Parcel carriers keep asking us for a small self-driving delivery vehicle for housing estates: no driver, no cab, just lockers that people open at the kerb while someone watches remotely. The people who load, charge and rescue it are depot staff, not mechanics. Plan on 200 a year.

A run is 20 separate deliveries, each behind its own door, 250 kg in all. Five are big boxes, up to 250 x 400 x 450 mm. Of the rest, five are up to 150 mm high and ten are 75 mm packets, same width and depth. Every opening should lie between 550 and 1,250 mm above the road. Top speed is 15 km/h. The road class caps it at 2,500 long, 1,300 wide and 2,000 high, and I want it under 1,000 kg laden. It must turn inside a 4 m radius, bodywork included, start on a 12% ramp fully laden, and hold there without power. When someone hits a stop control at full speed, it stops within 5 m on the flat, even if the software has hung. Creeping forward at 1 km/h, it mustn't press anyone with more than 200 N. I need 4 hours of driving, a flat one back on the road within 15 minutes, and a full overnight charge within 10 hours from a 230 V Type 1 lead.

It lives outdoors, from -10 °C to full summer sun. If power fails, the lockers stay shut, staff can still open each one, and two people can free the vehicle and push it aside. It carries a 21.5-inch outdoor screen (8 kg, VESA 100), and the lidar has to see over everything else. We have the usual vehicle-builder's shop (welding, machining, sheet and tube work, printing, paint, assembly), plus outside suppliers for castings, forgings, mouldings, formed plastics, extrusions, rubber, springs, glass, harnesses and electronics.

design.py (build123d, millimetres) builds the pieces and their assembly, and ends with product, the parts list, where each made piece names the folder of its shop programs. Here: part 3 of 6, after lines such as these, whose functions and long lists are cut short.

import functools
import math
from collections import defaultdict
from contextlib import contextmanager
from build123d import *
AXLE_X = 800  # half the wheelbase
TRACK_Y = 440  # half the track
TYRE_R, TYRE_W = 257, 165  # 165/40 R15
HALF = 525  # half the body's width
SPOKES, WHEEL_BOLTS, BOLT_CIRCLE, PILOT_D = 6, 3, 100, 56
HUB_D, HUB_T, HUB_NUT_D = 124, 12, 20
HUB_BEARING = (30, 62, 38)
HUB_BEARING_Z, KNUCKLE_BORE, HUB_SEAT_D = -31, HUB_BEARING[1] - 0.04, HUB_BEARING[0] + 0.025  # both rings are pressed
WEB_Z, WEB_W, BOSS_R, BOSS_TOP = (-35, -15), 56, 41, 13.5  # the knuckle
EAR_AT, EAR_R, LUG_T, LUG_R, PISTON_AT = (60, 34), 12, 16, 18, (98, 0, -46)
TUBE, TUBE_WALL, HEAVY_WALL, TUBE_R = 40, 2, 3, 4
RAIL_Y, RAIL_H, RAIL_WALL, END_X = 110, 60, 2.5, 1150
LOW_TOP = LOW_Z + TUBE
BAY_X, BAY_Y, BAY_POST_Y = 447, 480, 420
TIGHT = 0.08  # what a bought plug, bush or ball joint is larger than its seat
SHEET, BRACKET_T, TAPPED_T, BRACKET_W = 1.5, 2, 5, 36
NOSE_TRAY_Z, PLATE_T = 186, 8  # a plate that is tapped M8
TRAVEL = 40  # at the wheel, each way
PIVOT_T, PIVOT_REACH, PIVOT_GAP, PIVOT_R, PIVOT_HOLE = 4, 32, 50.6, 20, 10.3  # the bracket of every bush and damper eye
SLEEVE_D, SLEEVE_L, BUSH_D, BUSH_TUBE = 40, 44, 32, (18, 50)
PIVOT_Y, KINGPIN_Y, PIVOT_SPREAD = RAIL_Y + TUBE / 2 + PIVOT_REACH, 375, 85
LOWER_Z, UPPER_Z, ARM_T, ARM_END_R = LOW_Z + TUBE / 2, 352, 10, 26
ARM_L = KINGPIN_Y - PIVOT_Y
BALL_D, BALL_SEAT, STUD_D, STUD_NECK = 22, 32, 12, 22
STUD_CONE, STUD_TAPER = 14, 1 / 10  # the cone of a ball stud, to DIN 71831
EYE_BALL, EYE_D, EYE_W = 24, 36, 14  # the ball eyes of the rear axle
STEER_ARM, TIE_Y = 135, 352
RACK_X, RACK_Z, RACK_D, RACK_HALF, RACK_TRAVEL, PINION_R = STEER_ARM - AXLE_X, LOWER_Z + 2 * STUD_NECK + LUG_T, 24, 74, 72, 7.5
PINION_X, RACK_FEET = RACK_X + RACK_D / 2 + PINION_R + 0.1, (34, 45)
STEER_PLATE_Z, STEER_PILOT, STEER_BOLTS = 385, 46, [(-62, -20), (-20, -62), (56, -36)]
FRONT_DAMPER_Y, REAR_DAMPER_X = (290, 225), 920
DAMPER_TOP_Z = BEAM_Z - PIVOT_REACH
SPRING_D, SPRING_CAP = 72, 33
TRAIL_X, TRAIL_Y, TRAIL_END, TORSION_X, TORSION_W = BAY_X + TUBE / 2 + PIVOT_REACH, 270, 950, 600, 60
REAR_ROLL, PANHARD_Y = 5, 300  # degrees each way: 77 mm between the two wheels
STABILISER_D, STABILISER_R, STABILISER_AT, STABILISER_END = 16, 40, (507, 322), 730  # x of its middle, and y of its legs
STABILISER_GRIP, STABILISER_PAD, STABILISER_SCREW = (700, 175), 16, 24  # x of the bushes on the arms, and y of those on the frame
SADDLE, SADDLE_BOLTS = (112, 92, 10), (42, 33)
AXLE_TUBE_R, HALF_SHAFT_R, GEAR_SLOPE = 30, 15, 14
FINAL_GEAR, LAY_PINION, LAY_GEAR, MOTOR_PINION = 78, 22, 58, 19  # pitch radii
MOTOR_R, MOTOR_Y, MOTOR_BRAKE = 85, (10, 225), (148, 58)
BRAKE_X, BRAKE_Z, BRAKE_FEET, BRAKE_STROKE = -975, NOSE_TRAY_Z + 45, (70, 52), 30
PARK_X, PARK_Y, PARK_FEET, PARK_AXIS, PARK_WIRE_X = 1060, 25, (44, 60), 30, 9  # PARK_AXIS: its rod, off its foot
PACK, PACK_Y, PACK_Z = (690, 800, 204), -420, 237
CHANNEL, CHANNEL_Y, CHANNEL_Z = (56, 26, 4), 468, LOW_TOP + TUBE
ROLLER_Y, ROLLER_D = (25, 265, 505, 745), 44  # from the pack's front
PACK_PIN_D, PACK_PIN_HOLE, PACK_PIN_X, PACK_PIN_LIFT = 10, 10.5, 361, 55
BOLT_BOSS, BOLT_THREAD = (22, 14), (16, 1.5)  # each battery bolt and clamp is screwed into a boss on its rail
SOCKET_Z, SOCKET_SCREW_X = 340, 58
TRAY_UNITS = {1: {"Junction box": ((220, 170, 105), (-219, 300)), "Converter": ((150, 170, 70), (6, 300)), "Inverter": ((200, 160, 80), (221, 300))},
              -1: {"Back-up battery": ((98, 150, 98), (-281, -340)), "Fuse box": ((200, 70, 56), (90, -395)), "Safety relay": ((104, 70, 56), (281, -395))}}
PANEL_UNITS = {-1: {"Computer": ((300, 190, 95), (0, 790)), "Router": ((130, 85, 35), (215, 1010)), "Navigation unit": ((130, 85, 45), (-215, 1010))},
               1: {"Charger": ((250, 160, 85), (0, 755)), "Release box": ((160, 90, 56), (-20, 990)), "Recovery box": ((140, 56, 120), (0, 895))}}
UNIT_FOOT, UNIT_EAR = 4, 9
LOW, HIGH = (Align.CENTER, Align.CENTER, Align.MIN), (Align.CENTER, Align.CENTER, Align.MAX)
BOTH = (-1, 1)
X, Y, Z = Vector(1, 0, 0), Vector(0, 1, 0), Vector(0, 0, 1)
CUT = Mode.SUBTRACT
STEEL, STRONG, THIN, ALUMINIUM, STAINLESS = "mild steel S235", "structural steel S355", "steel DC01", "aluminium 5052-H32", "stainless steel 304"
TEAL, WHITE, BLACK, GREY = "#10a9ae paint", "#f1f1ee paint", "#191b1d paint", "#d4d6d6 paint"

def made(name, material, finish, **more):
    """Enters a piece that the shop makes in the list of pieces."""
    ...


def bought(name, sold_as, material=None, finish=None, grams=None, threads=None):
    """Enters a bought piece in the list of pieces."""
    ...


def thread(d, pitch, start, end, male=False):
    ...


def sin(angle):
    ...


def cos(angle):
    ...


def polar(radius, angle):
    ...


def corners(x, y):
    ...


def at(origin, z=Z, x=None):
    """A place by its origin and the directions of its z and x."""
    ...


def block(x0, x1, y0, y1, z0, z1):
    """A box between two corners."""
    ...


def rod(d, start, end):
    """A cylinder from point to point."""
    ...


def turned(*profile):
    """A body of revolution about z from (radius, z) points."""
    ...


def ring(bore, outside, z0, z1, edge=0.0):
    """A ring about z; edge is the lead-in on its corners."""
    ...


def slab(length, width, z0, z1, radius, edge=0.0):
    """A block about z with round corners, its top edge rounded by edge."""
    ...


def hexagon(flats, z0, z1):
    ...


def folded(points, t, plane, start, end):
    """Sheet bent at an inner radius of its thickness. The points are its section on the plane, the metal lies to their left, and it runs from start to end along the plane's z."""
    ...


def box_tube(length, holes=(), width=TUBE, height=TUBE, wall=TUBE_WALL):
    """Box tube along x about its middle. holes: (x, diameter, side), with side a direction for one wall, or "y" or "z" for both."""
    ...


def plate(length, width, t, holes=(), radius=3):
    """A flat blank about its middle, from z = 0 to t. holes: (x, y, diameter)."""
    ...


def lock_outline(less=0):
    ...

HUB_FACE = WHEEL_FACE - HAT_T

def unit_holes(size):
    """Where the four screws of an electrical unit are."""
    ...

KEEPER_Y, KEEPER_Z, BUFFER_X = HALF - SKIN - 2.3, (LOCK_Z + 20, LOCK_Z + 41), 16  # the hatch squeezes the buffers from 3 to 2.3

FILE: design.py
@bought("Hatch buffer", "FOOT 10x3")
def make_hatch_buffer():
    return turned((0, -3), (4.2, -3), (5, 0), (0, 0))


SOCKET_Y = BAY_Y - TUBE / 2


@made("Socket bracket", STEEL, BLACK)
def make_socket_bracket():
    with BuildPart() as bracket:
        add(folded([(SOCKET_Y, SOCKET_Z + 40), (SOCKET_Y, LOW_TOP), (SOCKET_Y + 34, LOW_TOP)], PIVOT_T, Plane.YZ, -80, 80))
        add([rod(5.5, (end * SOCKET_SCREW_X, SOCKET_Y - 1, SOCKET_Z), (end * SOCKET_SCREW_X, HALF, SOCKET_Z)) for end in BOTH], mode=CUT)
    return bracket.part


# ======================================================================== Suspension, steering and drive

@made("Bush sleeve", STEEL, BLACK)
def make_bush_sleeve():
    return ring(BUSH_D, SLEEVE_D, -SLEEVE_L / 2, SLEEVE_L / 2, 0.8)


BUSH = "bonded rubber bush 32 x 44, inner tube 10 x 50"


@bought("Bush", BUSH, "steel", "black rubber", 70)
def make_bush():
    r, seat, half, tip = BUSH_TUBE[0] / 2 + 0.03, (BUSH_D + TIGHT) / 2, SLEEVE_L / 2, BUSH_TUBE[1] / 2 - 0.1
    return turned((r, -tip), (13, -tip), (15, -half), (seat, 1 - half), (seat, half - 1), (15, half), (13, tip), (r, tip))


@bought("Bush tube", BUSH, "steel", "zinc steel", 65)
def make_bush_tube():
    return ring(10.1, BUSH_TUBE[0], -BUSH_TUBE[1] / 2, BUSH_TUBE[1] / 2, 0.5)


JIG_HOLES = [(side * (PIVOT_SPREAD - 3), 42) for side in BOTH]  # they hold a wishbone on the mill and in the welding jig


def wishbone(window):
    """A plate with two legs for the sleeves on the x axis, and the seat of the ball joint out along y."""
    root, leg, knee = SLEEVE_D / 2, 18, 45
    reach = Vector(PIVOT_SPREAD + leg, knee - ARM_L)
    touch = polar(ARM_END_R, math.degrees(math.atan2(reach.Y, reach.X) + math.acos(ARM_END_R / reach.length)))
    half = [(PIVOT_SPREAD - leg, knee), (PIVOT_SPREAD - leg, root), (PIVOT_SPREAD + leg, root), (PIVOT_SPREAD + leg, knee), (touch[0], ARM_L + touch[1])]
    with BuildPart() as arm:
        with BuildSketch(Plane.XY.offset(-ARM_T / 2)) as outline:
            Polygon((0, window), *half, *[(-x, y) for x, y in half[::-1]], align=None)
            fillet(outline.vertices().filter_by_position(Axis.Y, knee - 1, window + 1), 28)
            with Locations((0, ARM_L)):
                Circle(ARM_END_R)
                Circle(BALL_SEAT / 2, mode=CUT)
            with Locations(*JIG_HOLES):
                Circle(4.5, mode=CUT)
        extrude(amount=ARM_T)
        add(Pos(0, ARM_L, -ARM_T / 2) * turned((0, 0), (BALL_SEAT / 2 + 0.5, 0), (BALL_SEAT / 2, 0.5), (0, 0.5)), mode=CUT)  # the ball joint's lead-in
    return arm.part


@made("Lower wishbone", STRONG, BLACK)
def make_lower_wishbone():
    return wishbone(106)


@made("Upper wishbone", STRONG, BLACK)
def make_upper_wishbone():
    return wishbone(168)  # the damper passes through it


BALL_JOINT = "press-in suspension ball joint, seat 32, stud M12 on a 1:10 cone with a hexagon socket, with boot"
STUD_THREAD = [thread(12, 1.75, (0, 0, STUD_NECK + LUG_T - 1), (0, 0, STUD_NECK + LUG_T + 17), male=True)]


def ball_socket():
    r = (BALL_SEAT + TIGHT) / 2
    with BuildPart() as socket:
        add(turned((0, -15), (14, -15), (r + 3, -9), (r + 3, -ARM_T / 2), (r, -ARM_T / 2), (r, 5.5), (r - 1, 7), (0, 7)))
        Sphere(BALL_D / 2 + 0.04, mode=CUT)
    return socket.part


def stud_cone(depth):
    """The radius of a stud's cone and of its seat, so deep in the lug."""
    return (STUD_CONE - depth * STUD_TAPER) / 2


def ball_stud():
    """Its cone ends 2 short of the nut, which draws it into its seat; a key in its tip holds it until the cone grips."""
    tip, cone = STUD_NECK + LUG_T + 17, LUG_T - 2
    with BuildPart() as stud:
        Sphere(BALL_D / 2)
        add(turned((0, 0), (5.5, 0), (5.5, 13), (14, 13), (14, 17), (10, STUD_NECK), (stud_cone(0), STUD_NECK), (stud_cone(cone), STUD_NECK + cone),
                   (STUD_D / 2, STUD_NECK + cone), (STUD_D / 2, tip - 1), (5, tip), (0, tip)))
        add(hexagon(6, tip - 7, tip), mode=CUT)
    return stud.part


@bought("Ball joint socket", BALL_JOINT, "steel", "blackened steel", 110)
def make_ball_joint_socket():
    return ball_socket()


@bought("Ball joint stud", BALL_JOINT, "steel", "blackened steel", 100, STUD_THREAD)
def make_ball_joint_stud():
    return ball_stud()


# The knuckle is drawn for the left wheel, in that wheel's frame: x to the rear, y up, z outward.
KINGPIN_Z, TIE_Z = KINGPIN_Y - TRACK_Y, TIE_Y - TRACK_Y
LUG_Y = [z - TYRE_R + STUD_NECK for z in (LOWER_Z, UPPER_Z)]  # undersides of its two lugs
ARM_KNEE = 100  # x at which the steering arm is cranked, to pass the lower wishbone at full lock and rebound
ARM_OUTLINE = [(-LUG_R, WEB_Z[1]), (-LUG_R, KINGPIN_Z - LUG_R), (ARM_KNEE, KINGPIN_Z - LUG_R), (STEER_ARM + 16, TIE_Z - 26), (STEER_ARM + 16, TIE_Z + 14),
               (ARM_KNEE, WEB_Z[0] - 7), (40, WEB_Z[0]), (40, WEB_Z[1])]
STUD_SEATS = [((0, LUG_Y[0], KINGPIN_Z), 1), ((0, LUG_Y[1], KINGPIN_Z), 1), ((STEER_ARM, LUG_Y[0] + LUG_T, TIE_Z), -1)]  # the wide end of each, and its way along y
CIRCLIP = (65, 2.15, 2)  # groove and ring, DIN 472 62 x 2


def knuckle_casting(stock=0):
    """The knuckle without its holes; stock is what the mill takes off the wall of the bearing's bore."""
    top = LUG_Y[1] + LUG_T
    with BuildPart() as knuckle:
        with BuildSketch(Plane.XY.offset(WEB_Z[0])) as web:
            Polygon((-LUG_R, LUG_Y[0]), (40, LUG_Y[0]), (40, LUG_Y[0] + LUG_T + 1), (EAR_AT[0] + EAR_R, LUG_Y[0] + LUG_T + 1), (EAR_AT[0] + EAR_R, EAR_AT[1] + EAR_R),
                    (WEB_W / 2, EAR_AT[1] + EAR_R + 8), (LUG_R, top), (-LUG_R, top), (-WEB_W / 2, 30), (-WEB_W / 2, -30), align=None)
            fillet(web.vertices().filter_by_position(Axis.X, EAR_AT[0], 2 * EAR_AT[0]), EAR_R - 1)
            Circle(BOSS_R + 2.5)
        extrude(amount=WEB_Z[1] - WEB_Z[0])
        with Locations((0, 0, WEB_Z[1])):
            Cylinder(BOSS_R - 1, BOSS_TOP - WEB_Z[1], align=LOW)
        fillet([edge for edge in knuckle.edges(Select.LAST) if edge.is_closed and edge.center().Z < 0], 3)
        with BuildSketch(Plane.XZ.offset(-LUG_Y[0])) as arm:  # the lower lug runs on as the steering arm
            Polygon(*ARM_OUTLINE, align=None)
            fillet(arm.vertices().filter_by_position(Axis.Y, 2 * TIE_Z, WEB_Z[0] - 1), 14)
        extrude(amount=-LUG_T)
        with BuildSketch(Plane.XZ.offset(-LUG_Y[1])):
            with Locations((0, KINGPIN_Z)):
                Circle(LUG_R)
                Rectangle(2 * LUG_R, WEB_Z[1] - KINGPIN_Z, align=(Align.CENTER, Align.MIN))
        extrude(amount=-LUG_T)
        for y, way in ((LUG_Y[0] + LUG_T, 1), (LUG_Y[1], -1)):  # a fillet at the root of each lug
            with BuildSketch(Plane.YZ):
                with Locations((y, WEB_Z[0])):
                    Rectangle(6, 6)
                    with Locations((3 * way, -3)):
                        Circle(3, mode=CUT)
            extrude(amount=LUG_R, both=True)
        add(turned((0, WEB_Z[0]), (27, WEB_Z[0]), (27, HUB_BEARING_Z + stock), (KNUCKLE_BORE / 2 - stock, HUB_BEARING_Z + stock), (KNUCKLE_BORE / 2 - stock, BOSS_TOP), (0, BOSS_TOP)), mode=CUT)
    return knuckle.part


def knuckle(mirrored):
    seat_top = HUB_BEARING_Z + HUB_BEARING[2]
    with BuildPart() as part:
        add(knuckle_casting())
        add(ring(50, CIRCLIP[0], seat_top, seat_top + CIRCLIP[1]), mode=CUT)
        add(turned((0, BOSS_TOP - 1), (KNUCKLE_BORE / 2, BOSS_TOP - 1), (KNUCKLE_BORE / 2 + 1, BOSS_TOP), (0, BOSS_TOP)), mode=CUT)  # lead-in for the bearing
        add([rod(11, (EAR_AT[0], side * EAR_AT[1], WEB_Z[0]), (EAR_AT[0], side * EAR_AT[1], WEB_Z[1])) for side in BOTH], mode=CUT)
        add([Solid.make_cone(stud_cone(0), stud_cone(LUG_T), LUG_T, Plane(mouth, z_dir=Y * way)) for mouth, way in STUD_SEATS], mode=CUT)
        if mirrored:
            mirror(about=Plane.XZ, mode=Mode.REPLACE)
    return part.part


@made("Left knuckle", "cast steel", BLACK)
def make_left_knuckle():
    return knuckle(False)


@made("Right knuckle", "cast steel", BLACK)
def make_right_knuckle():
    return knuckle(True)


WHEEL_BEARING = "sealed double-row wheel bearing 30 x 62 x 38"


@bought("Wheel bearing outer", WHEEL_BEARING, "bearing steel", "steel", 300)
def make_wheel_bearing_outer():
    return ring(43.1, HUB_BEARING[1], 0, HUB_BEARING[2], 0.6)


@bought("Wheel bearing inner", WHEEL_BEARING, "bearing steel", "steel", 200)
def make_wheel_bearing_inner():
    return ring(HUB_BEARING[0], 43, 0, HUB_BEARING[2], 0.6)

@bought("Circlip", "bore circlip DIN 472 62 x 2", "spring steel", "blackened steel", 11)
def make_circlip():
    with BuildPart() as clip:
        add(ring(55, CIRCLIP[0] - 0.1, 0, CIRCLIP[2]))
        add(block(0, CIRCLIP[0], -7, 7, 0, CIRCLIP[2]), mode=CUT)
    return clip.part


HUB_END, HUB_RELIEF = HUB_BEARING_Z - 19, 3.5
HUB_THREAD = thread(HUB_NUT_D, 1.5, (0, 0, HUB_END), (0, 0, HUB_BEARING_Z + 3 - HUB_RELIEF), male=True)
HUB_TAPS = [thread(12, 1.5, (*polar(BOLT_CIRCLE / 2, 120 * k), HUB_FACE), (*polar(BOLT_CIRCLE / 2, 120 * k), HUB_FACE - HUB_T)) for k in range(WHEEL_BOLTS)]
HUB_OUTSIDE = [(PILOT_D / 2 - 1, HUB_FACE + 14), (PILOT_D / 2, HUB_FACE + 13), (PILOT_D / 2, HUB_FACE), (HUB_D / 2 - 1, HUB_FACE), (HUB_D / 2, HUB_FACE - 1)]  # pilot and flange
HUB_INSIDE = [(HUB_NUT_D / 2 - 1.2, HUB_END), (HUB_NUT_D / 2, HUB_END + 1.2), (HUB_NUT_D / 2, HUB_BEARING_Z + 3), (HUB_SEAT_D / 2 - 1, HUB_BEARING_Z + 3), (HUB_SEAT_D / 2, HUB_BEARING_Z + 4),
              (HUB_SEAT_D / 2, HUB_BEARING_Z + HUB_BEARING[2]), (20.5, HUB_BEARING_Z + HUB_BEARING[2]), (20.5, HUB_FACE - HUB_T), (HUB_D / 2 - 1, HUB_FACE - HUB_T), (HUB_D / 2, HUB_FACE - HUB_T + 1)]


@made("Front hub", "steel C45", "zinc steel", threads=[HUB_THREAD, *HUB_TAPS])
def make_front_hub():
    with BuildPart() as hub:
        add(turned((0, HUB_END), *HUB_INSIDE, *HUB_OUTSIDE[::-1], (0, HUB_OUTSIDE[0][1])))
        add(ring(HUB_NUT_D - 2.4, HUB_NUT_D + 1, HUB_BEARING_Z + 3 - HUB_RELIEF, HUB_BEARING_Z + 3), mode=CUT)  # the thread's relief
        with PolarLocations(BOLT_CIRCLE / 2, WHEEL_BOLTS):
            Cylinder(6, HUB_FACE, align=LOW, mode=CUT)
    return hub.part


@bought("Hub nut", "all-metal prevailing-torque lock nut with flange, M20 x 1.5, 30 across flats", "steel", "zinc steel", 75, [thread(HUB_NUT_D, 1.5, (0, 0, 0), (0, 0, 16))])
def make_hub_nut():
    with BuildPart() as nut:
        Cylinder(20, 4, align=LOW)
        add(hexagon(30, 4, 16))
        Cylinder(HUB_NUT_D / 2, 16, align=LOW, mode=CUT)
    return nut.part


# ---- Coil-over dampers: from the lower eye along z, the eyes' bolts along x
def swung(point, pivot, angle):
    return Vector(pivot) + (Vector(point) - Vector(pivot)).rotate(Axis.Z, angle)


FRONT_SWING, REAR_SWING = (round(math.degrees(math.asin(TRAVEL / arm)), 1) for arm in (ARM_L, AXLE_X - TRAIL_X))
DAMPER_ENDS = {-1: ((FRONT_DAMPER_Y[0], LOWER_Z + ARM_T / 2 + PIVOT_REACH), (FRONT_DAMPER_Y[1], DAMPER_TOP_Z), (PIVOT_Y, LOWER_Z), FRONT_SWING),  # lower eye, upper eye, the arm's pivot and its swing
               1: ((REAR_DAMPER_X, LOW_TOP + PIVOT_REACH), (AXLE_X, DAMPER_TOP_Z), (TRAIL_X, LOWER_Z), REAR_SWING)}
SPRING_SEAT, DAMPER_BODY, SPRING_WIRE = {-1: 196, 1: 126}, 215, {-1: 10, 1: 8}
DAMPERS = {-1: "coil-over damper with bump and rebound stops, spring 60 N/mm, free length 160", 1: "coil-over damper with ball eyes, bump and rebound stops, spring 17 N/mm, free length 255"}


def damper_length(end, way=0):
    """Between the eyes: at rest, at full bump (way 1) and at full rebound (-1)."""
    low, top, pivot, swing = DAMPER_ENDS[end]
    return (Vector(top) - swung(low, pivot, way * swing)).length


def eye_ball():
    """The ball of an eye, on the sleeve that its bolt clamps; the eye tilts 15 degrees on it."""
    with BuildPart() as ball:
        Sphere(EYE_BALL / 2)
        Cylinder(7.5, BUSH_TUBE[1])
        Cylinder(5.05, BUSH_TUBE[1], mode=CUT)
    return ball.part


def ball_eye(neck):
    """The ring round that ball, about x, with its neck along z."""
    with BuildPart() as eye:
        add(rod(EYE_D, X * -EYE_W / 2, X * EYE_W / 2))
        add(rod(EYE_W - 1, Z * 10, Z * neck))
        Sphere(EYE_BALL / 2 + 0.04, rotation=(0, 90, 0), mode=CUT)
    return eye.part


def damper_eye(end):
    if end > 0:
        return ball_eye(28)
    with BuildPart() as eye:
        add(rod(EYE_D, X * -16, X * 16))
        add(rod(BUSH_TUBE[0], X * -BUSH_TUBE[1] / 2, X * BUSH_TUBE[1] / 2))
        add(rod(20, Z * 10, Z * 28))
        add(rod(10.1, X * -BUSH_TUBE[1], X * BUSH_TUBE[1]), mode=CUT)
    return eye.part


def damper_body(end):
    seat = SPRING_SEAT[end]
    with BuildPart() as body:
        add(turned((0, 24), (17, 24), (21, 28), (21, seat - 10), (SPRING_D / 2 + 3, seat - 4), (SPRING_D / 2 + 3, seat), (21, seat), (21, DAMPER_BODY),
                   (7.03, DAMPER_BODY), (7.03, DAMPER_BODY - 14), (17.53, DAMPER_BODY - 14), (17.53, 34), (0, 34)))
        add(damper_eye(end))
    return body.part


def damper_rod(end):
    length = damper_length(end)
    piston, stop, cap = DAMPER_BODY - 14 - (damper_length(end, -1) - length), DAMPER_BODY + length - damper_length(end, 1), length - SPRING_CAP
    with BuildPart() as body:
        add(turned((0, piston - 14), (17.5, piston - 14), (17.5, piston), (7, piston), (7, stop), (16, stop), (20, cap), (SPRING_D / 2 + 3, cap), (SPRING_D / 2 + 3, cap + 4), (10, cap + 7), (0, cap + 7)))
        add(Pos(0, 0, length) * Rot(180, 0, 0) * damper_eye(end))
    return body.part


def damper_spring(end):
    return ring(SPRING_D - 2 * SPRING_WIRE[end], SPRING_D, 0, damper_length(end) - SPRING_CAP - SPRING_SEAT[end])


@bought("Front damper body", DAMPERS[-1], "steel", BLACK, 1100)
def make_front_damper_body():
    return damper_body(-1)


@bought("Front damper rod", DAMPERS[-1], "steel", "chrome", 650)
def make_front_damper_rod():
    return damper_rod(-1)


@bought("Front spring", DAMPERS[-1], "spring steel", BLACK, 1050)
def make_front_spring():
    return damper_spring(-1)


@bought("Rear damper body", DAMPERS[1], "steel", BLACK, 1100)
def make_rear_damper_body():
    return damper_body(1)


@bought("Rear damper rod", DAMPERS[1], "steel", "chrome", 680)
def make_rear_damper_rod():
    return damper_rod(1)


@bought("Rear spring", DAMPERS[1], "spring steel", BLACK, 920)
def make_rear_spring():
    return damper_spring(1)


@bought("Rear damper ball", DAMPERS[1], "steel", "steel", 65)
def make_rear_damper_ball():
    return eye_ball()


# ---- Steering gear, about the middle of its rack
STEERING_GEAR = "rack and pinion steering gear, 47 mm a turn, with bellows, and tie rods with M12 studs on 1:10 cones"
TIE_L, INNER_BALL_R, PINION_TOP, PINION_OFF = TIE_Y - PIVOT_Y, 10, 86, PINION_X - RACK_X
BELLOWS = (RACK_HALF - 12, PIVOT_Y + 45)
FOOT_H = 8  # of what is screwed on a tapped plate


@bought("Steering gear case", STEERING_GEAR, "aluminium", "aluminium", 1100)
def make_steering_gear_case():
    floor = NOSE_TRAY_Z - RACK_Z
    with BuildPart() as case:
        add(slab(2 * RACK_FEET[0] + 20, 2 * RACK_FEET[1] + 20, floor, floor + FOOT_H, 10))
        add(block(-16, 16, -50, 50, floor, 0))
        add(rod(44, Y * -RACK_HALF, Y * RACK_HALF))
        add(rod(44, (PINION_OFF, 0, floor), (PINION_OFF, 0, 58)))
        add(rod(RACK_D + 0.06, Y * -RACK_HALF, Y * RACK_HALF), mode=CUT)
        add(rod(2 * PINION_R + 0.06, (PINION_OFF, 0, -24), (PINION_OFF, 0, 58)), mode=CUT)
        add(rod(28, (PINION_OFF, 0, 29.9), (PINION_OFF, 0, 40.1)), mode=CUT)
        add([rod(9, (x, y, floor), (x, y, 0)) for x, y in corners(*RACK_FEET)], mode=CUT)
    return case.part


@bought("Steering rack", STEERING_GEAR, "steel", "steel", 1200)
def make_steering_rack():
    with BuildPart() as rack:
        add(rod(RACK_D, Y * -PIVOT_Y, Y * PIVOT_Y))
        for side in BOTH:
            add(rod(32, Y * side * (RACK_HALF + RACK_TRAVEL), Y * side * (PIVOT_Y + 6)))  # these sockets stop on the case
            with Locations((0, side * PIVOT_Y, 0)):
                Sphere(INNER_BALL_R + 0.04, mode=CUT)
    return rack.part


@bought("Steering pinion", STEERING_GEAR, "steel", "steel", 190)
def make_steering_pinion():
    return turned((0, -23), (PINION_R, -23), (PINION_R, 30), (13.9, 30), (13.9, 40), (PINION_R, 40), (PINION_R, PINION_TOP - 1), (PINION_R - 1, PINION_TOP), (0, PINION_TOP))


@bought("Tie rod", STEERING_GEAR, "steel", "blackened steel", 380)
def make_tie_rod():
    """From its inner ball along x; the outer socket opens toward z."""
    with BuildPart() as tie:
        Sphere(INNER_BALL_R)
        add(rod(10, (0, 0, 0), X * 22))
        add(rod(14, X * 22, X * (TIE_L - 60)))
        add(at(X * (TIE_L - 68), X) * hexagon(19, 0, 8))  # the lock nut of the toe setting
        add(rod(19, X * (TIE_L - 60), X * (TIE_L - 14)))
        add(Pos(TIE_L, 0) * turned((0, -15), (13, -15), (17, -9), (17, 6), (15, 7), (0, 7)))
        with Locations((TIE_L, 0)):
            Sphere(BALL_D / 2 + 0.04, mode=CUT)
    return tie.part


@bought("Tie rod stud", STEERING_GEAR, "steel", "blackened steel", 100, STUD_THREAD)
def make_tie_rod_stud():
    return ball_stud()


@bought("Steering bellows", STEERING_GEAR, "rubber CR", "black rubber", 50)
def make_steering_bellows():
    start, end = BELLOWS
    folds = [(26 if k % 2 else 20, RACK_HALF + 8 + 7 * k) for k in range(1, 15)]
    outside = [(23.5, start), (23.5, RACK_HALF + 4), *folds, (8.5, end - 10), (8.5, end)]
    return turned(*outside, *[(r - 1.5, z) for r, z in outside[::-1]])


STEERING_MOTOR = "steering motor 12 V 360 W with worm gearbox 17:1, driver with a two-channel safe torque off, and two-channel angle sensor"
COUPLING = (66, 134)  # the universal joint's ends, above the rack


PINCH = [(13, 11, z) for z in (10, COUPLING[1] - COUPLING[0] - 10)]  # the heads of its two pinch screws


@bought("Universal joint", "steering universal joint with slit hubs for 15 mm splines", "steel", "blackened steel", 260, [thread(6, 1, (x, -0.75, z), (x, -y, z)) for x, y, z in PINCH])
def make_universal_joint():
    length = COUPLING[1] - COUPLING[0]
    with BuildPart() as yokes:
        add(turned((0, 0), (13, 0), (13, 22), (16, 25), (16, length - 25), (13, length - 22), (13, length), (0, length)))
        for turn, z, way in ((0, length / 2 + 6, 1), (90, length / 2 - 6, -1)):
            add([Rot(0, 0, turn) * block(side * 8, side * 20, -20, 20, z, z + 2 * way) for side in BOTH], mode=CUT)
        for x, y, z in PINCH:
            add(block(0, x + 6, -y, y, z - 8, z + 8))
            add([rod(2 * PINION_R, Z * (z - 10), Z * (z + 10)), block(0, 2 * x, -0.75, 0.75, z - 10, z + 10)], mode=CUT)
            add([rod(6, (x, -2 * y, z), (x, 0, z)), rod(6.6, (x, 0, z), (x, 2 * y, z))], mode=CUT)
    return yokes.part


MOTOR_SOCKETS = [Vector(-16, -16, 78), Vector(14, -16, 78), Vector(0, 18, 78), Vector(-20, 6, 78)]  # CAN out, CAN in, supply, safe torque off


@bought("Steering motor", STEERING_MOTOR, "aluminium", "dark grey paint", 4600)
def make_steering_motor():
    with BuildPart() as case:
        add(turned((0, -PLATE_T), (STEER_PILOT / 2 - 0.2, -PLATE_T), (STEER_PILOT / 2 - 0.2, 0), (50, 0), (50, 46), (30, 52), (30, 66), (0, 66)))
        for x, y in STEER_BOLTS:
            with BuildSketch():
                SlotCenterPoint((x / 2, y / 2), (x, y), 20)
            extrude(amount=FOOT_H)
            add(rod(9, (x, y, 0), (x, y, FOOT_H)), mode=CUT)
        add(rod(32, (-36, 52, 38), (40, 52, 38)))  # the worm
        add(rod(70, (40, 52, 38), (160, 52, 38)))  # the motor
        add([rod(14, mouth, mouth - Z * 13) for mouth in MOTOR_SOCKETS])
        add(rod(2 * PINION_R + 0.06, Z * -PLATE_T, Z * 60), mode=CUT)
        add(rod(82, Z * 25.9, Z * 42.1), mode=CUT)
    return case.part


@bought("Steering shaft", STEERING_MOTOR, "steel", "steel", 500)
def make_steering_shaft():
    low = RACK_Z + COUPLING[1] - 20 - STEER_PLATE_Z
    return turned((0, low), (PINION_R - 1, low), (PINION_R, low + 1), (PINION_R, 26), (40, 26), (40, 42), (PINION_R, 42), (PINION_R, 58), (0, 58))


# ---- Brake actuators
BRAKE_UNIT = "by-wire brake actuator: electric cylinder with motor and driver, 12 V 200 W, 30 mm stroke, with two supplies, and inputs for pressure, fluid level and a wired stop line"
# With the valve a full stop asks a friction of 0.5 of the front tyres and 0.38 of the rear ones, laden (0.68 and 0.57 empty): the front locks first.
MASTER_CYLINDER = "tandem master cylinder 19 mm with reservoir, level switch, pressure sensor, and a proportioning valve in its rear circuit, knee 0.8 MPa, slope 25%"
MASTER_SCREWS, MASTER_PORTS = [(21, -21), (-21, 21)], {1: (60, 40, 26), -1: (120, 28, 16)}  # x, y and boss of the outlets: the rear ones in the valve, and the front ones
BRAKE_SOCKETS = [Vector(-132, y, 108) for y in (-16, 0, 16)]  # CAN in, supply, CAN out
BRAKE_INPUTS = [Vector(x, 0, 102) for x in (-108, -82, -56, -30)]  # second supply, stop line, pressure, level
PRESSURE_PLUG, LEVEL_PLUG = Vector(152, 0, 0), Vector(78, 0, 112)


@bought("Brake actuator", BRAKE_UNIT, "aluminium", "dark grey paint", 3200, [thread(8, 1.25, (0, y, z), (-18, y, z)) for y, z in MASTER_SCREWS])
def make_brake_actuator():
    floor = NOSE_TRAY_Z - BRAKE_Z
    with BuildPart() as case:
        add(slab(2 * BRAKE_FEET[0] + 24, 2 * BRAKE_FEET[1] + 24, floor, floor + FOOT_H, 10))
        add(block(-135, 0, -32, 32, floor, 32))
        add(block(-145, -120, -32, 32, -32, 96))  # the belt to the motor
        add(rod(60, (-120, 0, 61), (-10, 0, 61)))
        add([rod(13, mouth, mouth - Z * 13) for mouth in BRAKE_SOCKETS + BRAKE_INPUTS])
        add(rod(14.06, X * -100, X * 0), mode=CUT)
        add(rod(34.1, X * -90, X * (BRAKE_STROKE - 70)), mode=CUT)
        add([rod(9, (x, y, floor), (x, y, 0)) for x, y in corners(*BRAKE_FEET)], mode=CUT)
        add([rod(8, (0, y, z), (-18, y, z)) for y, z in MASTER_SCREWS], mode=CUT)
    return case.part


@bought("Brake push rod", BRAKE_UNIT, "steel", "steel", 300)
def make_brake_push_rod():
    with BuildPart() as push:
        add(rod(34, X * -90, X * -70))  # the ball nut
        add(rod(14, X * -70, X * 10))
        add(rod(19, X * 10, X * 70))  # the master piston
    return push.part


@bought("Master cylinder", MASTER_CYLINDER, "aluminium", "aluminium", 600)
def make_master_cylinder():
    with BuildPart() as cylinder:
        add(block(0, 10, -30, 30, -30, 30))
        add(rod(36, X * 0, X * 135))
        add([rod(16, (x, 0, 0), (x, 0, 30)) for x in (50, 105)])
        add([rod(d, (x, -y, 0), (x, y, 0)) for x, y, d in MASTER_PORTS.values()])
        add(rod(20, X * 130, PRESSURE_PLUG))
        add(rod(19.06, X * 0, X * 125), mode=CUT)
        add([rod(9, (0, y, z), (10, y, z)) for y, z in MASTER_SCREWS], mode=CUT)
    return cylinder.part


@bought("Brake reservoir", MASTER_CYLINDER, "PP", "white plastic", 160)
def make_brake_reservoir():
    with BuildPart() as tank:
        add(Pos(78, 0) * slab(95, 28, 30, 90, 10, 5))
        add(rod(26, (78, 0, 85), (78, 0, 104)))
        add(rod(11, LEVEL_PLUG - Z * 10, LEVEL_PLUG))
    return tank.part


PARKING_UNIT = "parking brake actuator: self-locking linear actuator with motor and driver, 12 V 120 W, 1600 N, 30 mm stroke, with an emergency release for a Bowden cord"
PARKING_SOCKETS, YOKE_Y = [Vector(-44, y, 32) for y in (-24, 0, 24)], 135  # CAN out, supply, CAN in
PARKING_RELEASE = Vector(0, -103, PARK_AXIS)


@bought("Parking actuator", PARKING_UNIT, "aluminium", "black plastic", 1900)
def make_parking_actuator():
    with BuildPart() as case:
        add(slab(2 * PARK_FEET[0] + 22, 2 * PARK_FEET[1] + 22, 0, FOOT_H, 10))
        add(slab(64, 190, 0, 58, 10, 5))
        add(rod(44, (0, -70, 78), (0, 50, 78)))
        add([rod(14, mouth, mouth + X * 13) for mouth in PARKING_SOCKETS])
        add(rod(12, PARKING_RELEASE, PARKING_RELEASE + Y * 9))
        add(rod(10.06, (0, 0, PARK_AXIS), (0, 95, PARK_AXIS)), mode=CUT)
        add(rod(24.1, (0, 40 - BRAKE_STROKE, PARK_AXIS), (0, 55, PARK_AXIS)), mode=CUT)
        add([rod(9, (x, y, 0), (x, y, FOOT_H)) for x, y in corners(*PARK_FEET)], mode=CUT)
    return case.part


@bought("Parking rod", PARKING_UNIT, "steel", "zinc steel", 120)
def make_parking_rod():
    with BuildPart() as pull:
        add(rod(24, (0, 40, PARK_AXIS), (0, 55, PARK_AXIS)))
        add(rod(10, (0, 55, PARK_AXIS), (0, YOKE_Y - 1, PARK_AXIS)))
        add(block(-15, 15, YOKE_Y - 8, YOKE_Y, PARK_AXIS - 6, PARK_AXIS + 6))  # the yoke for both cables
    return pull.part


# ---- Rear axle, about its middle. Its arms and their cross tube form a frame that hangs on one ball at its nose, so that it rises and rolls freely.
# A Panhard rod holds it sideways. Springs and stabiliser give it 11 kN m a radian in roll, against 10 at the front.
TRAIL_START = TORSION_X - TORSION_W / 2


@made("Trailing arm", STEEL, BLACK)
def make_trailing_arm():
    return box_tube(TRAIL_END - TRAIL_START, wall=HEAVY_WALL)


@made("Torsion tube", STEEL, BLACK)
def make_torsion_tube():
    return box_tube(2 * TRAIL_Y - TUBE, width=TORSION_W, wall=HEAVY_WALL)


@made("Axle nose", STEEL, BLACK)
def make_axle_nose():
    start, end = 8, TRAIL_START - TRAIL_X
    with BuildPart() as nose:
        add(Pos((start + end) / 2, 0) * box_tube(end - start, wall=HEAVY_WALL))
        add(rod(SLEEVE_D, Y * -TUBE, Y * TUBE), mode=CUT)
    return nose.part


NOSE_BUSH = "sealed spherical suspension bush 32 x 44, sleeve 10 x 50, 25 kN"


@bought("Nose bush", NOSE_BUSH, "steel", "blackened steel", 130)
def make_nose_bush():
    seat, half = (BUSH_D + TIGHT) / 2, SLEEVE_L / 2
    with BuildPart() as bush:
        add(turned((9.5, -EYE_W / 2), (13.5, -half), (15, -half), (seat, 1 - half), (seat, half - 1), (15, half), (13.5, half), (9.5, EYE_W / 2)))
        Sphere(EYE_BALL / 2 + 0.04, mode=CUT)
    return bush.part


@bought("Nose ball", NOSE_BUSH, "steel", "steel", 65)
def make_nose_ball():
    return eye_ball()


PANHARD_ENDS = Vector(TRAIL_END + PIVOT_REACH, -TRAIL_Y, LOWER_Z), Vector(END_X - TUBE / 2 - PIVOT_REACH, PANHARD_Y, LOWER_Z)  # on the left arm, and on the tail beam
PANHARD_L = (PANHARD_ENDS[1] - PANHARD_ENDS[0]).length
PANHARD = "adjustable link 560 to 600, tube 22 x 2.5, with two sealed ball eyes, sleeves 10 x 50, 14 kN"


@bought("Panhard rod", PANHARD, "steel", "zinc steel", 900)
def make_panhard_rod():
    with BuildPart() as link:
        add(rod(22, Z * 48, Z * (PANHARD_L - 48)))
        for end in (Location(), Pos(0, 0, PANHARD_L) * Rot(180, 0, 0)):
            add(end * ball_eye(48))
            add(end * hexagon(21, 40, 48))  # a lock nut
    return link.part


@bought("Panhard ball", PANHARD, "steel", "steel", 65)
def make_panhard_ball():
    return eye_ball()


@made("Stabiliser bar", "alloy steel 42CrMo4", BLACK)
def make_stabiliser_bar():
    """About the middle of its cross piece. It turns in its bushes as the axle rises, and twists as it rolls: 7 kN m a radian, 210 MPa at full roll."""
    reach, y = STABILISER_END - STABILISER_AT[0], STABILISER_AT[1]
    with BuildPart() as bar:
        with BuildLine():
            FilletPolyline((reach, -y), (0, -y), (0, y), (reach, y), radius=STABILISER_R)
        with BuildSketch(Plane((reach, -y, 0), z_dir=-X)):
            Circle(STABILISER_D / 2)
        sweep()
    return bar.part


STABILISER_PLATE, STABILISER_T, STABILISER_STUB = (90, 36, 57), 10, 64  # length, width, and from its root to the bar


@made("Stabiliser stub", STEEL, BLACK)
def make_stabiliser_stub():
    """Welded all round to beam or arm, under the plate of a bush: the 1720 N of full roll give 15 MPa at its root."""
    return box_tube(STABILISER_STUB, wall=HEAVY_WALL)


@made("Stabiliser plate", STEEL, BLACK)
def make_stabiliser_plate():
    length, width, bar = STABILISER_PLATE
    with BuildPart() as lug:
        add(Pos(length / 2 - bar, 0) * plate(length, width, STABILISER_T))
        with GridLocations(2 * STABILISER_SCREW, 1, 2, 1):
            Cylinder(4, STABILISER_T, align=LOW, mode=CUT)
    return lug.part


STABILISER_BUSH = "two-piece stabiliser bush for a 16 mm bar, rubber in a steel cap, holes 48 apart"


def stabiliser_bore():
    return rod(STABILISER_D + 0.1, (0, -20, STABILISER_PAD), (0, 20, STABILISER_PAD))


@bought("Stabiliser pad", STABILISER_BUSH, "rubber NR", "black rubber", 12)
def make_stabiliser_pad():
    with BuildPart() as pad:
        add(block(-13, 13, -15, 15, 0, STABILISER_PAD))
        add([block(-16, 16, way * 15, way * 18, 0, STABILISER_PAD) for way in BOTH])  # its collars keep it in the cap
        add(stabiliser_bore(), mode=CUT)
    return pad.part


@bought("Stabiliser cap", STABILISER_BUSH, "steel", "zinc steel", 95)
def make_stabiliser_cap():
    with BuildPart() as cap:
        add(plate(2 * STABILISER_SCREW + 18, 30, FOOT_H, [(way * STABILISER_SCREW, 0, 9) for way in BOTH]))
        add(block(-16, 16, -15, 15, 0, STABILISER_PAD))
        add(rod(32, (0, -15, STABILISER_PAD), (0, 15, STABILISER_PAD)))
        add([block(-13, 13, -15, 15, 0, STABILISER_PAD), stabiliser_bore()], mode=CUT)
    return cap.part


@made("Axle saddle", STRONG, BLACK)
def make_axle_saddle():
    return plate(*SADDLE, [(x, y, 10) for x, y in corners(*SADDLE_BOLTS)], 8)


DRIVE_AXLE = "electric drive axle: PM motor 72 V 4 kW with resolver and a spring-applied brake, 32 N m, coil 12 V 40 W, with a hand release for a Bowden cord; helical reducer 10.8:1, bevel differential"
GEAR_WAY = Vector(-cos(GEAR_SLOPE), 0, sin(GEAR_SLOPE))
LAY_AT = GEAR_WAY * (FINAL_GEAR + LAY_PINION)
MOTOR_AT = LAY_AT + GEAR_WAY * (LAY_GEAR + MOTOR_PINION)
CASE_Y, FINAL_Y, FIRST_Y = (-112, MOTOR_Y[0]), (-88, -62), (-30, -10)
AXLE_BEARING, GEAR_BEARING = (2 * HALF_SHAFT_R, 62, 16), (20, 47, 14)
AXLE_BEARING_Y = [CASE_Y[0] + 3, CASE_Y[1] - 17, -TRACK_Y - 8, TRACK_Y - 8]  # at the differential and at the wheels
GEAR_BEARINGS = [(LAY_AT, CASE_Y[0] + 5), (LAY_AT, CASE_Y[1] - 17), (MOTOR_AT, MOTOR_Y[0] + 2), (MOTOR_AT, MOTOR_Y[1] - 19)]
ALONG_Y = at((0, 0, 0), Y, X)


def shaft(centre, d, y0, y1):
    return rod(d, Vector(centre) + Y * y0, Vector(centre) + Y * y1)


@bought("Axle housing", DRIVE_AXLE, "steel", BLACK, 15500)
def make_axle_housing():
    origin, pad = Vector(), LOW_TOP + SADDLE[2] - TYRE_R
    with BuildPart() as housing:
        add([shaft(centre, 2 * r, *CASE_Y) for centre, r in ((origin, FINAL_GEAR + 12), (LAY_AT, LAY_GEAR + 14))])
        add(shaft(MOTOR_AT, 110, FINAL_Y[1], CASE_Y[1]))
        add(shaft(MOTOR_AT, 2 * MOTOR_R + 4, CASE_Y[1] - 12, CASE_Y[1]))  # the motor's flange
        add([shaft(Vector(*polar(FINAL_GEAR + 12, a)).rotate(Axis.X, 90), 18, -66, -34) for a in (-90, -45, 0, 45, 90)])  # bolts of the split case
        add(shaft(origin, 2 * AXLE_TUBE_R, -TRACK_Y, TRACK_Y))
        for side in BOTH:
            wheel = at(Y * side * TRACK_Y, Y * side, X)
            add(wheel * rod(2 * BOSS_R - 2, Z * (WEB_Z[0] - 10), Z * BOSS_TOP))
            add(wheel * Pos(EAR_AT[0] / 2 + 6, 0) * slab(EAR_AT[0] + EAR_R, 2 * (EAR_AT[1] + EAR_R), *WEB_Z, EAR_R))
            add([wheel * rod(11, (EAR_AT[0], y, WEB_Z[0]), (EAR_AT[0], y, WEB_Z[1])) for y in (-EAR_AT[1], EAR_AT[1])], mode=CUT)
            add(Pos(0, side * TRAIL_Y, pad) * plate(*SADDLE, [(x, y, 11) for x, y in corners(*SADDLE_BOLTS)], 8))
            add(block(-22, 22, side * (TRAIL_Y - 30), side * (TRAIL_Y + 30), pad, -10))
            add(shaft(origin, 2 * AXLE_TUBE_R - 10, side * 130, side * (TRACK_Y - 40)), mode=CUT)
        add(shaft(origin, 2 * HALF_SHAFT_R + 1, -2 * TRACK_Y, 2 * TRACK_Y), mode=CUT)
        add([shaft(centre, 2 * r + 10, CASE_Y[0] + 19, CASE_Y[1] - 17) for centre, r in ((origin, FINAL_GEAR), (LAY_AT, LAY_GEAR))], mode=CUT)
        add(shaft(MOTOR_AT, 2 * MOTOR_PINION + 10, FIRST_Y[0] - 6, CASE_Y[1]), mode=CUT)
        add([shaft(origin, AXLE_BEARING[1], y, y + AXLE_BEARING[2]) for y in AXLE_BEARING_Y], mode=CUT)
        add([shaft(centre, GEAR_BEARING[1], y, y + GEAR_BEARING[2]) for centre, y in GEAR_BEARINGS[:2]], mode=CUT)
    return housing.part


@bought("Axle bearing", DRIVE_AXLE, "bearing steel", "steel", 200)
def make_axle_bearing():  # 6206
    return ring(AXLE_BEARING[0] + 0.06, AXLE_BEARING[1], 0, AXLE_BEARING[2], 0.6)


@bought("Gear bearing", DRIVE_AXLE, "bearing steel", "steel", 105)
def make_gear_bearing():  # 6204
    return ring(GEAR_BEARING[0] + 0.06, GEAR_BEARING[1], 0, GEAR_BEARING[2], 0.6)


def half_shaft(inner_end):
    """In its wheel's frame, from the flange in to the differential."""
    r = HALF_SHAFT_R
    with BuildPart() as axle:
        add(turned((0, inner_end), (r, inner_end), (r, HUB_FACE - HUB_T), *HUB_INSIDE[-2:], *HUB_OUTSIDE[::-1], (0, HUB_OUTSIDE[0][1])))
        with PolarLocations(BOLT_CIRCLE / 2, WHEEL_BOLTS):
            Cylinder(6, HUB_FACE, align=LOW, mode=CUT)
    return axle.part


DIFFERENTIAL_Y = sum(CASE_Y) / 2


@bought("Left half shaft", DRIVE_AXLE, "steel", "blackened steel", 3200, HUB_TAPS)
def make_left_half_shaft():
    return half_shaft(10 - DIFFERENTIAL_Y - TRACK_Y)


@bought("Right half shaft", DRIVE_AXLE, "steel", "blackened steel", 3700, HUB_TAPS)
def make_right_half_shaft():
    return half_shaft(10 + DIFFERENTIAL_Y - TRACK_Y)


@bought("Differential", DRIVE_AXLE, "steel", "steel", 4200)
def make_differential():  # gears are drawn to their pitch circles
    r, y0, y1 = HALF_SHAFT_R + 0.03, CASE_Y[0] + 19.1, CASE_Y[1] - 17.1
    return turned((r, y0), (24, y0), (24, FINAL_Y[0]), (FINAL_GEAR - 0.2, FINAL_Y[0]), (FINAL_GEAR - 0.2, FINAL_Y[1]), (40, FINAL_Y[1]), (40, -24), (24, -14), (24, y1), (r, y1),
                  (r, DIFFERENTIAL_Y + 9.9), (0, DIFFERENTIAL_Y + 9.9), (0, DIFFERENTIAL_Y - 9.9), (r, DIFFERENTIAL_Y - 9.9))


@bought("Layshaft", DRIVE_AXLE, "steel", "steel", 2000)
def make_layshaft():
    r, y0, y1 = GEAR_BEARING[0] / 2, CASE_Y[0] + 19.1, CASE_Y[1] - 17.1
    return turned((0, y0 - 13), (r, y0 - 13), (r, y0), (LAY_PINION - 0.2, y0), (LAY_PINION - 0.2, FINAL_Y[1] + 2), (15, FINAL_Y[1] + 2), (15, FIRST_Y[0]), (LAY_GEAR - 0.2, FIRST_Y[0]),
                  (LAY_GEAR - 0.2, FIRST_Y[1]), (15, FIRST_Y[1]), (15, y1), (r, y1), (r, y1 + 13), (0, y1 + 13))


STACK_Y, STATOR_R, ROTOR_R = (MOTOR_Y[0] + 55, MOTOR_Y[1] - 60), 69, 42
TERMINAL_BOX, BRAKE_PLUG, BRAKE_DISC_Y = Vector(0, 170, MOTOR_R + 14), Vector(0, MOTOR_Y[1] + 34, MOTOR_R), (MOTOR_Y[1] + 8, MOTOR_Y[1] + 18)
RELEASE_X, RELEASE_STOP, RELEASE_LEVER = 112, (MOTOR_Y[1] + 1, MOTOR_Y[1] + 7), MOTOR_Y[1] + MOTOR_BRAKE[1] - 12


@bought("Motor case", DRIVE_AXLE, "aluminium", "aluminium", 4200)
def make_motor_case():
    y0, y1 = MOTOR_Y
    with BuildPart() as case:
        add(turned((11, y0), (MOTOR_R, y0), (MOTOR_R, y0 + 14), (STATOR_R + 6, y0 + 14), (STATOR_R + 6, y1 - 46), (MOTOR_R - 3, y1 - 46), (MOTOR_R - 3, y1 - 10), (MOTOR_R - 11, y1), (11, y1), (11, y1 - 5),
                   (GEAR_BEARING[1] / 2, y1 - 5), (GEAR_BEARING[1] / 2, y1 - 19), (STATOR_R, y1 - 19), (STATOR_R, y0 + 16), (GEAR_BEARING[1] / 2, y0 + 16), (GEAR_BEARING[1] / 2, y0 + 2), (11, y0 + 2)))
        with Locations((0, 0, y0 + 14)), PolarLocations(MOTOR_R - 6, 30):
            Box(12, 3.5, y1 - y0 - 60, align=LOW)  # cooling fins
        add(block(-36, 36, -STATOR_R - 2, -TERMINAL_BOX.Z, TERMINAL_BOX.Y - 36, TERMINAL_BOX.Y + 36))
    return case.part


@bought("Motor stator", DRIVE_AXLE, "electrical steel", "copper", 8200)
def make_motor_stator():
    (y0, y1), bore = STACK_Y, ROTOR_R + 0.6
    return turned((bore, y0), (bore + 4, y0), (bore + 4, y0 - 22), (STATOR_R - 8, y0 - 22), (STATOR_R - 8, y0), (STATOR_R, y0),
                  (STATOR_R, y1), (STATOR_R - 8, y1), (STATOR_R - 8, y1 + 22), (bore + 4, y1 + 22), (bore + 4, y1), (bore, y1))


@bought("Motor rotor", DRIVE_AXLE, "steel", "steel", 4900)
def make_motor_rotor():
    r, (y0, y1), a, b = GEAR_BEARING[0] / 2, STACK_Y, MOTOR_Y[0] + 16.1, MOTOR_Y[1] - 19.1
    return turned((0, FIRST_Y[0] - 1), (MOTOR_PINION - 0.2, FIRST_Y[0] - 1), (MOTOR_PINION - 0.2, FIRST_Y[1] + 1), (r, FIRST_Y[1] + 1), (r, a), (14, a), (14, y0), (ROTOR_R, y0),
                  (ROTOR_R, y1), (14, y1), (14, b), (r, b), (r, BRAKE_DISC_Y[1] + 6), (0, BRAKE_DISC_Y[1] + 6))


@bought("Motor brake", DRIVE_AXLE, "steel", "zinc steel", 4200)
def make_motor_brake():
    """Springs press its armature on the disc, and its coil draws it off."""
    r, y0, (near, far) = MOTOR_BRAKE[0] / 2, MOTOR_Y[1], BRAKE_DISC_Y
    end = y0 + MOTOR_BRAKE[1]
    with BuildPart() as brake:
        add(turned((11, y0), (r, y0), (r, end - 3), (r - 3, end), (0, end), (0, far + 8), (11, far + 8), (11, far + 0.15), (r - 9, far + 0.15), (r - 9, near - 0.15), (11, near - 0.15)))
        add(rod(14, (0, 10 - r, BRAKE_PLUG.Y), (0, -BRAKE_PLUG.Z, BRAKE_PLUG.Y)))
        add(rod(10, (r - 10, 0, RELEASE_LEVER), (RELEASE_X + 7, 0, RELEASE_LEVER)))  # the lever of the hand release
        add(block(r - 10, RELEASE_X + 9, -9, 9, *RELEASE_STOP))  # the sheath of its cord bears on this
    return brake.part


@bought("Motor brake disc", DRIVE_AXLE, "aluminium", "dark grey paint", 350)
def make_motor_brake_disc():  # its splines are left out
    return ring(GEAR_BEARING[0], MOTOR_BRAKE[0] - 24, *BRAKE_DISC_Y)


# ======================================================================== Battery, hatch fittings and electrical units

BATTERY = "LFP battery pack 72 V 180 Ah, 13 kWh, with management system, a 500 W heater that warms the cells to 10 degrees C on the charger's current before they take charge, fuse, rollers and blind-mate plug"
PLUG, POLE_X = (90, 44, 40), 25  # width, height, length


@bought("Battery pack", BATTERY, "aluminium", "#4d535a paint", 105000)
def make_battery_pack():
    (length, width, height), axis = PACK, CHANNEL_Z + CHANNEL[2] + ROLLER_D / 2
    with BuildPart() as pack:
        add(Pos(0, PACK_Y + width / 2) * slab(length, width, PACK_Z, PACK_Z + height, 14, 5))
        for end in BOTH:
            for y in ROLLER_Y:
                add(rod(16, (end * (length / 2 - 1), PACK_Y + y, axis), (end * (length / 2 + 7), PACK_Y + y, axis)))
                add(at((end * (length / 2 + 6), PACK_Y + y, axis), X * end) * turned((0, 0), (ROLLER_D / 2, 0), (ROLLER_D / 2, 14), (ROLLER_D / 2 - 3.5, 17.5), (0, 17.5)))
            add(block(end * 110, end * 250, PACK_Y - 34, PACK_Y, SOCKET_Z, SOCKET_Z + 16))  # a handle
            add(block(end * 124, end * 236, PACK_Y - 22, PACK_Y, SOCKET_Z, SOCKET_Z + 16), mode=CUT)
        add(at((0, PACK_Y + width, SOCKET_Z), Y, X) * slab(*PLUG[:2], 0, PLUG[2], 8, 3))
        add([rod(8, (end * POLE_X, PACK_Y + width + 10, SOCKET_Z), (end * POLE_X, BAY_Y, SOCKET_Z)) for end in BOTH], mode=CUT)
    return pack.part


@bought("Battery socket", "blind-mate battery socket 100 V 200 A that floats 3 mm each way, with CAN and interlock contacts, brass inserts M5", "PA6", "#e8701a plastic", 450,
        [thread(5, 0.8, (end * SOCKET_SCREW_X, 0, 0), (end * SOCKET_SCREW_X, 0, 9)) for end in BOTH])
def make_battery_socket():
    floor = SOCKET_Y - PACK_Y - PACK[1] - PLUG[2] - 2  # the rail stops take the pack before the plug bottoms
    with BuildPart() as socket:
        add(slab(2 * SOCKET_SCREW_X + 16, PLUG[1] + 20, 0, floor + 30, 8))
        add(slab(PLUG[0] + 0.6, PLUG[1] + 0.6, floor, floor + 30, 8), mode=CUT)
        chamfer(socket.faces().sort_by(Axis.Z)[-1].inner_wires()[0].edges(), 4)  # the plug finds it over the rollers' play
        add([rod(8, (end * POLE_X, 0, floor), (end * POLE_X, 0, floor + 22)) for end in BOTH])  # its two poles
        add([rod(5, (end * SOCKET_SCREW_X, 0, 0), (end * SOCKET_SCREW_X, 0, 9)) for end in BOTH], mode=CUT)
    return socket.part


SPRING_BOLT, BOLT_CASE = "screw-in spring bolt M16 x 1.5, hardened pin 10, travel 55, with a rest position", 52


@bought("Battery bolt case", SPRING_BOLT, "steel", "zinc steel", 70, [thread(*BOLT_THREAD, (0, 0, 0), (0, 0, 1 - BOLT_BOSS[1]), male=True)])
def make_battery_bolt_case():
    with BuildPart() as case:
        add(rod(BOLT_THREAD[0], Z * (1 - BOLT_BOSS[1]), Z * BOLT_CASE))
        add(hexagon(19, 0, 8))
        Cylinder(PACK_PIN_D / 2 + 0.05, 2 * BOLT_CASE, mode=CUT)
    return case.part


@bought("Battery bolt pin", SPRING_BOLT, "steel", "zinc steel", 110)
def make_battery_bolt_pin():
    """It passes through both flanges of a battery rail."""
    r, tip, knob = PACK_PIN_D / 2, -BOLT_BOSS[1] - CHANNEL[0] - 4, BOLT_CASE
    return turned((0, tip), (r - 1, tip), (r, tip + 1), (r, knob), (7, knob), (7, knob + 5), (11, knob + 9), (11, knob + 12), (9, knob + 14), (0, knob + 14))


CLAMP_POINT, CLAMP_L = 11, 34


@bought("Battery clamp", "thrust screw M16 x 1.5 x 34 with a dog point 10 and a locking patch, 17 across flats", "steel", "zinc steel", 60, [thread(*BOLT_THREAD, (0, 0, CLAMP_L), (0, 0, CLAMP_POINT), male=True)])
def make_battery_clamp():
    """At 5 N m it presses a roller on its rail with 1.5 kN; the four hold the pack against 1.8 g along the rails and across them."""
    r, d = PACK_PIN_D / 2, BOLT_THREAD[0]
    with BuildPart() as screw:
        add(turned((0, 0), (r - 0.5, 0), (r, 0.5), (r, CLAMP_POINT), (d / 2 - 1, CLAMP_POINT), (d / 2, CLAMP_POINT + 1), (d / 2, CLAMP_L), (0, CLAMP_L)))
        add(hexagon(17, CLAMP_L, CLAMP_L + 10))
    return screw.part


CAM_LOCK = "weatherproof cam lock 19 x 14, cranked cam 34, keyed alike"

@bought("Lock barrel", CAM_LOCK, "zinc", "chrome", 30, [thread(19, 1, (0, 0, 0), (0, 0, -14), male=True)])
def make_lock_barrel():
    with BuildPart() as barrel:
        extrude(lock_outline(0.2), amount=-14)
        add(turned((0, 0), (17, 0), (17, 2), (13, 4.5), (8.1, 4.5), (8.1, 1), (0, 1)))
        Cylinder(6.03, 30, mode=CUT)
    return barrel.part


@bought("Lock plug", CAM_LOCK, "zinc", "dark grey steel", 16, [thread(4, 0.7, (0, 0, -16), (0, 0, -5))])
def make_lock_plug():
    with BuildPart() as plug:
        add(turned((0, -14.2), (6, -14.2), (6, 1.1), (8, 1.1), (8, 4.5), (0, 4.5)))
        add(block(-3.5, 3.5, -3.5, 3.5, -16, -14.2))  # the square that drives the cam
        add([block(-1, 1, -4, 4, -3, 5), rod(4, Z * -16, Z * -5)], mode=CUT)  # the keyway, and the cam's screw
    return plug.part


@bought("Lock cam", CAM_LOCK, "steel", "zinc steel", 10)
def make_lock_cam():
    face = KEEPER_Y - BRACKET_T - HALF
    with BuildPart() as cam:
        with BuildSketch(Plane.YZ):
            Polygon((-8, -16.2), (17, -16.2), (17, face - 2), (34, face - 2), (34, face), (15, face), (15, -14.2), (-8, -14.2), align=None)
        extrude(amount=7, both=True)
        chamfer(cam.edges().filter_by(Axis.Y).group_by(Axis.Z)[-1], 1.2)  # it draws the hatch onto its buffers
        add(block(-3.55, 3.55, -3.55, 3.55, -17, -14), mode=CUT)
    return cam.part


@bought("Lock nut", CAM_LOCK, "steel", "zinc steel", 3, [thread(19, 1, (0, 0, 0), (0, 0, 3))])
def make_lock_nut():
    with BuildPart() as nut:
        add(hexagon(22, 0, 3))
        Cylinder(9.5, 8, mode=CUT)
    return nut.part


@bought("Pivot screw", "hinge screw M8 x 8 with a plain pin 6 x 6", "stainless steel 304", "stainless steel", 9, [thread(8, 1.25, (0, 0, 0), (0, 0, -PLATE_T), male=True)])
def make_pivot_screw():
    with BuildPart() as screw:
        add(hexagon(13, 0, 5))
        add(turned((0, -PLATE_T - 6), (2.4, -PLATE_T - 6), (3, -PLATE_T - 5.4), (3, -PLATE_T), (4, -PLATE_T), (4, 0), (0, 0)))
    return screw.part


EARTH_LUG = (1.5, 18)  # thickness, reach


@bought("Earth lug", "crimped cable lug M5, 2.5 mm2, with a toothed washer", "copper", "tin", 2)
def make_earth_lug():
    t, reach = EARTH_LUG
    with BuildPart() as lug:
        add(plate(10, 10, t, [(0, 0, 5.3)], 4.9))
        add(block(-2, 2, -8, -4, 0, t))
        add(rod(5, (0, -7, 2.6), (0, -reach, 2.6)))
    return lug.part


UNIT_SIZES = {name: size for units in (*TRAY_UNITS.values(), *PANEL_UNITS.values()) for name, (size, _) in units.items()}
UNIT_SOCKETS = {"Junction box": (6, 3), "Converter": (4, 0), "Inverter": (8, 0), "Back-up battery": (4, 0), "Fuse box": (12, 0), "Safety relay": (11, 0),
                "Computer": (10, 15), "Router": (1, 2), "Navigation unit": (1, 1), "Charger": (5, 0), "Release box": (0, 20), "Recovery box": (0, 0)}  # on its sides +y and -y
SOCKET_D, SOCKET_ROWS, SOCKET_OUT, FINGER_PITCH = 20, (18, 42), 12, 30  # sockets that would stand closer than that are staggered in two rows


def socket_pitch(name, side):
    return 0.9 * UNIT_SIZES[name][0] / UNIT_SOCKETS[name][side < 0]


def socket_at(name, side, k):
    """The mouth of a unit's socket, in its own frame."""
    pitch, count = socket_pitch(name, side), UNIT_SOCKETS[name][side < 0]
    return Vector(pitch * (k + 0.5 - count / 2), side * (UNIT_SIZES[name][1] / 2 + SOCKET_OUT), SOCKET_ROWS[k % 2 * (pitch < FINGER_PITCH)])


def unit(name, fins=0):
    """A sealed case on a foot with four holes, with keyed round sockets along its sides and fins on its top."""
    length, width, height = UNIT_SIZES[name]
    with BuildPart() as case:
        add(plate(length + 4 * UNIT_EAR, width, UNIT_FOOT, [(x, y, 5.5) for x, y in unit_holes(UNIT_SIZES[name])], 5))
        add(slab(length, width, 0, height, 6))
        if fins:
            with Locations((0, 0, height)), GridLocations((length - 24) / fins, 1, fins, 1):
                Box((length - 24) / fins - 3.5, width, 30, mode=CUT)
        for side, count in zip((1, -1), UNIT_SOCKETS[name]):
            for mouth in (socket_at(name, side, k) for k in range(count)):
                add(rod(min(SOCKET_D, 1.3 * socket_pitch(name, side)), mouth, mouth - Y * side * (SOCKET_OUT + 1)))
    return case.part


@bought("Junction box", "72 V junction box with service disconnect, 200 A fuse, precharge and 200 A contactor, coil 12 V; two branches ahead of the contactor, fused 30 A and 40 A", "aluminium", "aluminium", 4200)
def make_junction_box():
    with BuildPart() as box:
        add(unit("Junction box"))
        add(Pos(0, -UNIT_SIZES["Junction box"][1] / 2) * block(-30, 30, -20, 0, 60, 90))  # the disconnect's handle
    return box.part


@bought("Converter", "DC converter 72 V to 13.8 V, 1.5 kW, IP67, with a fan outlet", "aluminium", "aluminium", 2800)
def make_converter():
    return unit("Converter", 10)


@bought("Inverter", "motor inverter 72 V, 70 A rated, 200 A peak, CAN, IP67", "aluminium", "aluminium", 3600)
def make_inverter():
    return unit("Inverter", 14)


@bought("Back-up battery", "high-rate AGM battery 12 V 12 Ah in a vented, flanged case with a 125 A fuse, and two branches ahead of it, fused 25 A and 5 A", "ABS", "black plastic", 4000)
def make_back_up_battery():
    return unit("Back-up battery")


@bought("Fuse box", "sealed fuse box 12 V, 150 A, eight ways, with main switch", "PA6", "black plastic", 700)
def make_fuse_box():
    """Its lid and its switch face the hatch."""
    length, width, height = UNIT_SIZES["Fuse box"]
    with BuildPart() as box:
        add(unit("Fuse box"))
        add(at((-20, -width / 2, height / 2 + 2), -Y, X) * slab(length - 60, height - 14, 0, 8, 4, 2))
        add(at((length / 2 - 28, -width / 2, height / 2 + 2), -Y, X) * slab(30, 10, 0, 16, 4, 2))
    return box.part


@bought("Safety relay", "sealed two-channel safety relay 12 V, PL d: two supplies, test pulses, latching, monitored reset, inputs for stop loop, safety edge, muting key, watchdog and inhibit, four force-guided 6 A contacts and a delayed one", "PA6", "#e8c818 plastic", 380)
def make_safety_relay():
    return unit("Safety relay")


@bought("Release box", "keyed emergency release for twenty latches, with a lever and a Bowden cord for each", "steel", "#b81818 paint", 900)
def make_release_box():
    """Behind the service hatch. It opens any locker without power."""
    length, width, height = UNIT_SIZES["Release box"]
    with BuildPart() as box:
        add(unit("Release box"))
        add(slab(length - 12, width - 12, height, height + 2, 3))  # the lid over the levers
        add(Pos(0, 22) * turned((0, height), (11, height), (11, height + 4), (9, height + 6), (0, height + 6)))
        add(block(-1, 1, 18, 26, height + 2, height + 6), mode=CUT)
    return box.part


RECOVERY = "recovery box: a twist-lock pull handle for two Bowden cords, stroke 40, and a key switch with the positions run, back off (hold to run) and push"
RECOVERY_SOCKETS, RECOVERY_HANDLE, RECOVERY_STROKE = [Vector(x, 40, 104) for x in (-52, -28, 40)], Vector(-34, 0, 120), 40  # the cords of parking actuator and motor brake, and the key's lead
